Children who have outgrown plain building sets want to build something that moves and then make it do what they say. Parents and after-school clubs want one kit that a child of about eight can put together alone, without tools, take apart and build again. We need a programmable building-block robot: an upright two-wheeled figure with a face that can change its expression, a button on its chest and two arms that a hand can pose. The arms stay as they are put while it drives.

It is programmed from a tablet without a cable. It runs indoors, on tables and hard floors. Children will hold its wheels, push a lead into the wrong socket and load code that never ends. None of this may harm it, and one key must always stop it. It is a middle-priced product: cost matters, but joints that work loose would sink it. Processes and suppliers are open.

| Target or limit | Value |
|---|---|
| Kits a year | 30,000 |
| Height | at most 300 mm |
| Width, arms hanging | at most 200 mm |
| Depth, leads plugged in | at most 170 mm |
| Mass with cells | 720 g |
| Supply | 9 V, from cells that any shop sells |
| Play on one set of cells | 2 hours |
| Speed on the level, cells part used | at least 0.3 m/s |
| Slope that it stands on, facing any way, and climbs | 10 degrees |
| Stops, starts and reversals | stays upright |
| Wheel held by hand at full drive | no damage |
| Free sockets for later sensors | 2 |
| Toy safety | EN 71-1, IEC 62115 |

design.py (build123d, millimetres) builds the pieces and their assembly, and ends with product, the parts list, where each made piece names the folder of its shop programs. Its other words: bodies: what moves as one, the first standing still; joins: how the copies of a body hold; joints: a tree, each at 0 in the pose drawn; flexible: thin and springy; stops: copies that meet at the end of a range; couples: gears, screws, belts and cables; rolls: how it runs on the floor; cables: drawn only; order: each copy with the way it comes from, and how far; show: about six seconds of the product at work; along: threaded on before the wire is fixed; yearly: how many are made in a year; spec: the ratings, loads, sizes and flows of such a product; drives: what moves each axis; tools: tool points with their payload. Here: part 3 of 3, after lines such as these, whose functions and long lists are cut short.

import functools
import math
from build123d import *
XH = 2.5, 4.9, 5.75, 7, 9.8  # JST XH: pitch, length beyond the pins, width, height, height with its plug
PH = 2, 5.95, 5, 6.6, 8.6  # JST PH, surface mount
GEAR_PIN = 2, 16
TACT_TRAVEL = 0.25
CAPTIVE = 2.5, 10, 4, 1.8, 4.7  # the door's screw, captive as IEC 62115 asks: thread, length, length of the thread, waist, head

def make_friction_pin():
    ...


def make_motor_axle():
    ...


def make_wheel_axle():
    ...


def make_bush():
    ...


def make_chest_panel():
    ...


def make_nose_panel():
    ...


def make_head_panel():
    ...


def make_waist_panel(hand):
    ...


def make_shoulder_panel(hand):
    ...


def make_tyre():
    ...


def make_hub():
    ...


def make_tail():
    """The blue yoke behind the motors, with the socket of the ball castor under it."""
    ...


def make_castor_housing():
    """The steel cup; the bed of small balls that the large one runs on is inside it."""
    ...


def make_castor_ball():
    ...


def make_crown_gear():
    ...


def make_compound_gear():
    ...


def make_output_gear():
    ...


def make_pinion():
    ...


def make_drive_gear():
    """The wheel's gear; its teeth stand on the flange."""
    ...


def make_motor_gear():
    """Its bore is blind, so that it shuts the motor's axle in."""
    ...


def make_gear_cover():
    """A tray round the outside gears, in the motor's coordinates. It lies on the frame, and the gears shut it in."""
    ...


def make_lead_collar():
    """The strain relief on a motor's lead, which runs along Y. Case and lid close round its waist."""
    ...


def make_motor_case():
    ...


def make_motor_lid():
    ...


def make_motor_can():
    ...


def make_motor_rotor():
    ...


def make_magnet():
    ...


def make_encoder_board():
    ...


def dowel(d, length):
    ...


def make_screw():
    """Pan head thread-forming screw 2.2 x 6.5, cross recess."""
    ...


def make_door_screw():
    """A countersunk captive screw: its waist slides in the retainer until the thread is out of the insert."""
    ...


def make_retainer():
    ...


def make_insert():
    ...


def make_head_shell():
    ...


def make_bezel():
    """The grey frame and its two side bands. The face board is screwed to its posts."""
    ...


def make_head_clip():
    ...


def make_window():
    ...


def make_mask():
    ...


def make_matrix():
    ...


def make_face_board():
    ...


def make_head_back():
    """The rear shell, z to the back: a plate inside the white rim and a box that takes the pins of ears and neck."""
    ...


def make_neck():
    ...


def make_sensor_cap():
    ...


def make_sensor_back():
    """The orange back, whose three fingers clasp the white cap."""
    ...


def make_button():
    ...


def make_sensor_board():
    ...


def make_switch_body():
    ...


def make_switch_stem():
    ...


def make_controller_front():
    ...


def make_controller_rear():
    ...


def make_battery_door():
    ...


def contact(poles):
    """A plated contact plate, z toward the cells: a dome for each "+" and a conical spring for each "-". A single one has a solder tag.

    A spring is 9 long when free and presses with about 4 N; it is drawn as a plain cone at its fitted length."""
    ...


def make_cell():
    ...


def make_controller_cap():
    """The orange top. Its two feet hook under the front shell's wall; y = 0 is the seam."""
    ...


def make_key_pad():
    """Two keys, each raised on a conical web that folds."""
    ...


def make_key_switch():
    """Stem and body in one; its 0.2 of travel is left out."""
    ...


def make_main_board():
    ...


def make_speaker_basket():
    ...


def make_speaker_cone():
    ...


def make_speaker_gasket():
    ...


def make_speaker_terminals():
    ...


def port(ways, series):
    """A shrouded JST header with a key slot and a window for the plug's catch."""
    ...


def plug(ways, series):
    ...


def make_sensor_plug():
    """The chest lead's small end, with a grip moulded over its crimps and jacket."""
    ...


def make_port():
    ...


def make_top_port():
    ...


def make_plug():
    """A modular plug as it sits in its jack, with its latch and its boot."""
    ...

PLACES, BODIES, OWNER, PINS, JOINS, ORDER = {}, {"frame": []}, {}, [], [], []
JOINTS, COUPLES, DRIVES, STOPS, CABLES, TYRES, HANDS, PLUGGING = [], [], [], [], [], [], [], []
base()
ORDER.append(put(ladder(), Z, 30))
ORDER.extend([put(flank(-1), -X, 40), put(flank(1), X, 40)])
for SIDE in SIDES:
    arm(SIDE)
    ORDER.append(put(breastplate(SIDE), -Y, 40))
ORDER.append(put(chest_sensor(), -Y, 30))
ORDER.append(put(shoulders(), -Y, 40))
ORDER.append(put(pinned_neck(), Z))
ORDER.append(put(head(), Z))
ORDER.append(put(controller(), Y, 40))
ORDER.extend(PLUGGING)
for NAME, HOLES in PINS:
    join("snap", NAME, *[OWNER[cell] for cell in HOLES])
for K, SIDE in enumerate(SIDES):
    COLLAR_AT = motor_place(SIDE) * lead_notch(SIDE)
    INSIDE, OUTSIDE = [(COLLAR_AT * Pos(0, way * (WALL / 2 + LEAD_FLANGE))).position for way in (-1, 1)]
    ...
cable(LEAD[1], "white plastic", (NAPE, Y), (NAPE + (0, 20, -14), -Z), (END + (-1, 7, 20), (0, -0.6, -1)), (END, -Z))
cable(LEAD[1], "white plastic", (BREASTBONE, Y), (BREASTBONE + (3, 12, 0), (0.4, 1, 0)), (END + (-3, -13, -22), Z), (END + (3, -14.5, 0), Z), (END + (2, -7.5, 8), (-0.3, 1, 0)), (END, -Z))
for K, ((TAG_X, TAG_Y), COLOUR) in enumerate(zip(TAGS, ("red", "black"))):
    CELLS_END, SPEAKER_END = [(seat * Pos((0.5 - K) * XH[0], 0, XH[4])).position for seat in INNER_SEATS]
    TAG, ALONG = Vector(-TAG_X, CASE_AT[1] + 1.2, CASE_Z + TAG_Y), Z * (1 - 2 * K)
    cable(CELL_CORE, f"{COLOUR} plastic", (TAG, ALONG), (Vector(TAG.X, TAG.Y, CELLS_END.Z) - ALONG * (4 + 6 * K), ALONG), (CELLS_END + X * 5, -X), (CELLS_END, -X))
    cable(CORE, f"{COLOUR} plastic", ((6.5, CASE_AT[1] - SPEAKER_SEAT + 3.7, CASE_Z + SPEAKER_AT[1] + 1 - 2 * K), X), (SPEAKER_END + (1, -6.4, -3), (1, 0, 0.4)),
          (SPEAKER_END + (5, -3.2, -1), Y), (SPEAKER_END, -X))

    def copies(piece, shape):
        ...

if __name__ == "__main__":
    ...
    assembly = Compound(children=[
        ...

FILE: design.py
        *copies("Friction pin", make_friction_pin()),  # Friction pin
        *copies("Blue panel", make_chest_panel()),  # Blue panel
        *copies("Nose panel", make_nose_panel()),  # Nose panel
        *copies("Head panel", make_head_panel()),  # Head panel
        *copies("Right waist panel", make_waist_panel(-1)),  # Right waist panel
        *copies("Right shoulder panel", make_shoulder_panel(-1)),  # Right shoulder panel
        *copies("Left waist panel", make_waist_panel(1)),  # Left waist panel
        *copies("Left shoulder panel", make_shoulder_panel(1)),  # Left shoulder panel
        *copies("Tyre", make_tyre()),  # Tyre
        *copies("Hub", make_hub()),  # Hub
        *copies("Wheel axle", make_wheel_axle()),  # Wheel axle
        *copies("Motor axle", make_motor_axle()),  # Motor axle
        *copies("Bush", make_bush()),  # Bush
        *copies("Drive gear", make_drive_gear()),  # Drive gear
        *copies("Motor gear", make_motor_gear()),  # Motor gear
        *copies("Gear cover", make_gear_cover()),  # Gear cover
        *copies("Tail", make_tail()),  # Tail
        *copies("Castor housing", make_castor_housing()),  # Castor housing
        *copies("Castor ball", make_castor_ball()),  # Castor ball
        *copies("Motor case", make_motor_case()),  # Motor case
        *copies("Motor lid", make_motor_lid()),  # Motor lid
        *copies("Output gear", make_output_gear()),  # Output gear
        *copies("Compound gear", make_compound_gear()),  # Compound gear
        *copies("Crown gear", make_crown_gear()),  # Crown gear
        *copies("Pinion", make_pinion()),  # Pinion
        *copies("Gear pin", dowel(*GEAR_PIN)),  # Gear pin
        *copies("Motor", make_motor_can()),  # Motor
        *copies("Motor rotor", make_motor_rotor()),  # Motor rotor
        *copies("Encoder magnet", make_magnet()),  # Encoder magnet
        *copies("Encoder board", make_encoder_board()),  # Encoder board
        *copies("Lead collar", make_lead_collar()),  # Lead collar
        *copies("Screw", make_screw()),  # Screw
        *copies("Head shell", make_head_shell()),  # Head shell
        *copies("Bezel", make_bezel()),  # Bezel
        *copies("Head clip", make_head_clip()),  # Head clip
        *copies("Window", make_window()),  # Window
        *copies("Mask", make_mask()),  # Mask
        *copies("Face board", make_face_board()),  # Face board
        *copies("Dot matrix", make_matrix()),  # Dot matrix
        *copies("Head back", make_head_back()),  # Head back
        *copies("Neck", make_neck()),  # Neck
        *copies("Sensor cap", make_sensor_cap()),  # Sensor cap
        *copies("Sensor back", make_sensor_back()),  # Sensor back
        *copies("Button", make_button()),  # Button
        *copies("Sensor board", make_sensor_board()),  # Sensor board
        *copies("Switch", make_switch_body()),  # Switch
        *copies("Switch stem", make_switch_stem()),  # Switch stem
        *copies("Controller front", make_controller_front()),  # Controller front
        *copies("Controller rear", make_controller_rear()),  # Controller rear
        *copies("Controller cap", make_controller_cap()),  # Controller cap
        *copies("Battery door", make_battery_door()),  # Battery door
        *copies("Key pad", make_key_pad()),  # Key pad
        *copies("Main board", make_main_board()),  # Main board
        *copies("Key switch", make_key_switch()),  # Key switch
        *copies("Speaker basket", make_speaker_basket()),  # Speaker basket
        *copies("Speaker cone", make_speaker_cone()),  # Speaker cone
        *copies("Speaker gasket", make_speaker_gasket()),  # Speaker gasket
        *copies("Speaker terminals", make_speaker_terminals()),  # Speaker terminals
        *copies("Port 6", make_port()),  # Port 6
        *copies("Top port 6", make_top_port()),  # Top port 6
        *copies("Plug 6", make_plug()),  # Plug 6
        *copies("Port 4", port(4, PH)),  # Port 4
        *copies("Plug 4", make_sensor_plug()),  # Plug 4
        *copies("Port 2", port(2, XH)),  # Port 2
        *copies("Plug 2", plug(2, XH)),  # Plug 2
        *copies("Twin contact", contact("-+")),  # Twin contact
        *copies("Plus contact", contact("+")),  # Plus contact
        *copies("Minus contact", contact("-")),  # Minus contact
        *copies("Door screw", make_door_screw()),  # Door screw
        *copies("Door retainer", make_retainer()),  # Door retainer
        *copies("Door insert", make_insert()),  # Door insert
        *copies("Cell", make_cell()),  # Cell
    ])

WHITE, GREY, BLUE, ORANGE = "white plastic", "#b4b6ba plastic", "#1cade4 plastic", "#f47b16 plastic"
GREEN, YELLOW, DARK, BLACK = "#5cc565 plastic", "#e8dc62 plastic", "#4a4c50 plastic", "black plastic"
POM = "acetal (POM)"
NYLON = "PA6-GF30"  # with a wheel held fast, the last teeth see 52 MPa, the motor's axle 250 N mm and the wheel's 410
MOTOR = "brushed DC motor FK-130, carbon brushes, knurled front shaft, rear shaft, 9 V, 12000 rpm, 15 mN m and 2.2 A stalled"
DISPLAY = "LED dot matrix 8 x 8, 20.2 mm, 1.9 mm dots, blue, common cathode, 20 mA"
DOOR_THREAD = {"male": True, "d": CAPTIVE[0], "pitch": 0.45, "from": [0, 0, CAPTIVE[2] - CAPTIVE[1]], "to": [0, 0, -CAPTIVE[1]]}
CASTOR = "ball castor 12, press-in 18, steel ball, 8 kg"
SPEAKER = "small loudspeaker 20 x 4, 32 ohm, 0.25 W"
SWITCH = "tactile switch 6 x 6 x 4.3, surface mount, 1.6 N"


def made(folder, finish, material="ABS"):
    return {"folder": folder, "material": material, "finish": finish}


def bought(name, finish, material, grams):
    return {"bought": name, "finish": finish, "material": material, "grams": grams}


product = {
    "name": "Programmable building-block robot",
    "yearly": 30000,
    "pieces": {
        "White beam 5": made("beam_5", WHITE),
        "White beam 7": made("beam_7", WHITE),
        "White beam 9": made("beam_9", WHITE),
        "White beam 11": made("beam_11", WHITE),
        "Orange beam 7": made("beam_7", ORANGE),
        "Orange beam 11": made("beam_11", ORANGE),
        "Blue beam 5": made("beam_5", BLUE),
        "Grey beam 5": made("beam_5", GREY),
        "Angle beam": made("angle_beam", WHITE),
        "Bent beam": made("bent_beam", WHITE),
        "Green short pin": made("short_pin", GREEN, POM),
        "Grey short pin": made("short_pin", DARK, POM),
        "Blue short pin": made("short_pin", BLUE, POM),
        "Long pin": made("long_pin", YELLOW, POM),
        "Grey long pin": made("long_pin", DARK, POM),
        "Friction pin": made("friction_pin", YELLOW, POM) | {"flexible": True},
        "Blue panel": made("chest_panel", BLUE),
        "Nose panel": made("nose_panel", WHITE),
        "Head panel": made("head_panel", BLUE),
        "Right waist panel": made("right_waist_panel", WHITE),
        "Right shoulder panel": made("right_shoulder_panel", BLUE),
        "Left waist panel": made("left_waist_panel", WHITE),
        "Left shoulder panel": made("left_shoulder_panel", BLUE),
        "Tyre": made("tyre", "black rubber", "rubber NR"),
        "Hub": made("hub", GREY),
        "Wheel axle": made("wheel_axle", WHITE, NYLON),
        "Motor axle": made("motor_axle", WHITE, NYLON),
        "Bush": made("bush", YELLOW, POM),
        "Drive gear": made("drive_gear", YELLOW, POM),
        "Motor gear": made("motor_gear", YELLOW, POM),
        "Gear cover": made("gear_cover", GREY),
        "Tail": made("tail", "#6cc8f0 plastic"),
        "Castor housing": bought(CASTOR, "zinc steel", "zinc steel", 15.8),
        "Castor ball": bought(CASTOR, "chrome", "bearing steel", 7.1),
        "Motor case": made("motor_case", GREY, POM),
        "Motor lid": made("motor_lid", GREY, POM),
        "Output gear": made("output_gear", WHITE, NYLON),
        "Compound gear": made("compound_gear", WHITE, NYLON),
        "Crown gear": made("crown_gear", WHITE, POM),
        "Pinion": made("pinion", WHITE, POM),
        "Gear pin": {"bought": "ISO2338 2x16"},
        "Motor": bought(MOTOR, "zinc steel", "steel", 13),
        "Motor rotor": bought(MOTOR, "copper", "steel", 5),
        "Encoder magnet": bought("bonded ferrite encoder disc 13 mm with hub, bore 2, 4 poles on its face", BLACK, "bonded ferrite", 0.8),
        "Encoder board": made("encoder_board", "green", "FR4"),
        "Lead collar": bought("strain relief, moulded on the motor's flat six-core lead, 26 AWG", WHITE, "PVC", 0.3),
        "Screw": {"bought": "TAPPING 2.2x6.5"},
        "Head shell": made("head_shell", WHITE),
        "Bezel": made("bezel", GREY),
        "Head clip": made("head_clip", ORANGE),
        "Window": made("window", "#20242a clear", "PC"),
        "Mask": made("mask", BLACK),
        "Face board": made("face_board", "black", "FR4"),
        "Dot matrix": bought(DISPLAY, BLACK, "PC", 3),
        "Head back": made("head_back", GREY),
        "Neck": made("neck", GREY),
        "Sensor cap": made("sensor_cap", WHITE),
        "Sensor back": made("sensor_back", ORANGE),
        "Button": made("button", BLACK),
        "Sensor board": made("sensor_board", "green", "FR4"),
        "Switch": bought(SWITCH, BLACK, "PA6", 0.25),
        "Switch stem": bought(SWITCH, GREY, POM, 0.03),
        "Controller front": made("controller_front", WHITE),
        "Controller rear": made("controller_rear", WHITE),
        "Controller cap": made("controller_cap", ORANGE),
        "Battery door": made("battery_door", WHITE),
        "Key pad": made("key_pad", "grey rubber", "silicone"),
        "Main board": made("main_board", "green", "FR4"),
        "Key switch": bought("side-push tactile switch Alps SKRTLBE010, without guide bosses, surface mount, 1.6 N", BLACK, "PA6", 0.1),
        "Speaker basket": bought(SPEAKER, "zinc steel", "steel", 2.4),
        "Speaker cone": bought(SPEAKER, BLACK, "PET", 0.08) | {"flexible": True},
        "Speaker gasket": bought(SPEAKER, "grey", "card", 0.04),
        "Speaker terminals": bought(SPEAKER, "green", "FR4", 0.01),
        "Port 6": bought("modular jack 6P6C, top entry, 13.2 x 12.7 x 16.5, 1.5 A", DARK, "PBT-GF30", 2.2),
        "Top port 6": bought("modular jack 6P6C, side entry, Amphenol 54601-906WPLF, 1.5 A", DARK, "PBT-GF30", 2.3),
        "Plug 6": bought("modular plug 6P6C with moulded boot, crimped on its flat lead, 1.5 A", WHITE, "PC", 1.5),
        "Port 4": bought("JST PH header B4B-PH-SM4-TB, 2 A", WHITE, "PA6", 0.3),
        "Plug 4": bought("JST PH plug PHR-4 with moulded boot, crimped on its flat lead", WHITE, "PA6", 0.8),
        "Port 2": bought("JST XH header S2B-XH-A, 3 A", WHITE, "PA6", 0.2),
        "Plug 2": bought("JST XH plug XHP-2, crimped on its lead", WHITE, "PA6", 0.2),
        "Twin contact": bought("AA battery contact, spring and dome", "nickel", "spring steel", 1.6),
        "Plus contact": bought("AA battery contact, dome with solder tag", "nickel", "spring steel", 0.7),
        "Minus contact": bought("AA battery contact, spring with solder tag", "nickel", "spring steel", 0.9),
        "Door screw": bought("countersunk captive screw M2.5 x 10, 4 mm of thread, waist 1.8, cross recess", "zinc steel", "steel", 0.3) | {"threads": [DOOR_THREAD]},
        "Door retainer": bought("retaining washer for an M2.5 captive screw, 6 x 1.9 x 0.5", WHITE, "HDPE", 0.02) | {"flexible": True},
        "Door insert": {"bought": "INSERT M2.5x4"},
        "Cell": {"bought": "CELL AA", "grams": 23},
    },
    "bodies": BODIES,
    "joins": JOINS,
    "joints": JOINTS,
    "stops": STOPS,
    "couples": COUPLES,
    "drives": DRIVES,
    "tools": HANDS,
    "rolls": {"along": [0, -1, 0], "wheels": TYRES},
    "cables": CABLES,
    "order": ORDER,
    "show": [
        {"light": True, "seconds": 0.5},
        {"move": {"right shoulder": 75, "left shoulder": 75}, "seconds": 1},
        {"move": {"roll": 200}, "seconds": 1.5},
        {"move": {"right shoulder": 0, "left shoulder": 100, "button": TACT_TRAVEL}, "seconds": 1},
        {"move": {"roll": 0, "left shoulder": 0, "button": 0}, "seconds": 2},
    ],
    "spec": {"grams": 720, "volts": 9, "run_hours": 2},
}
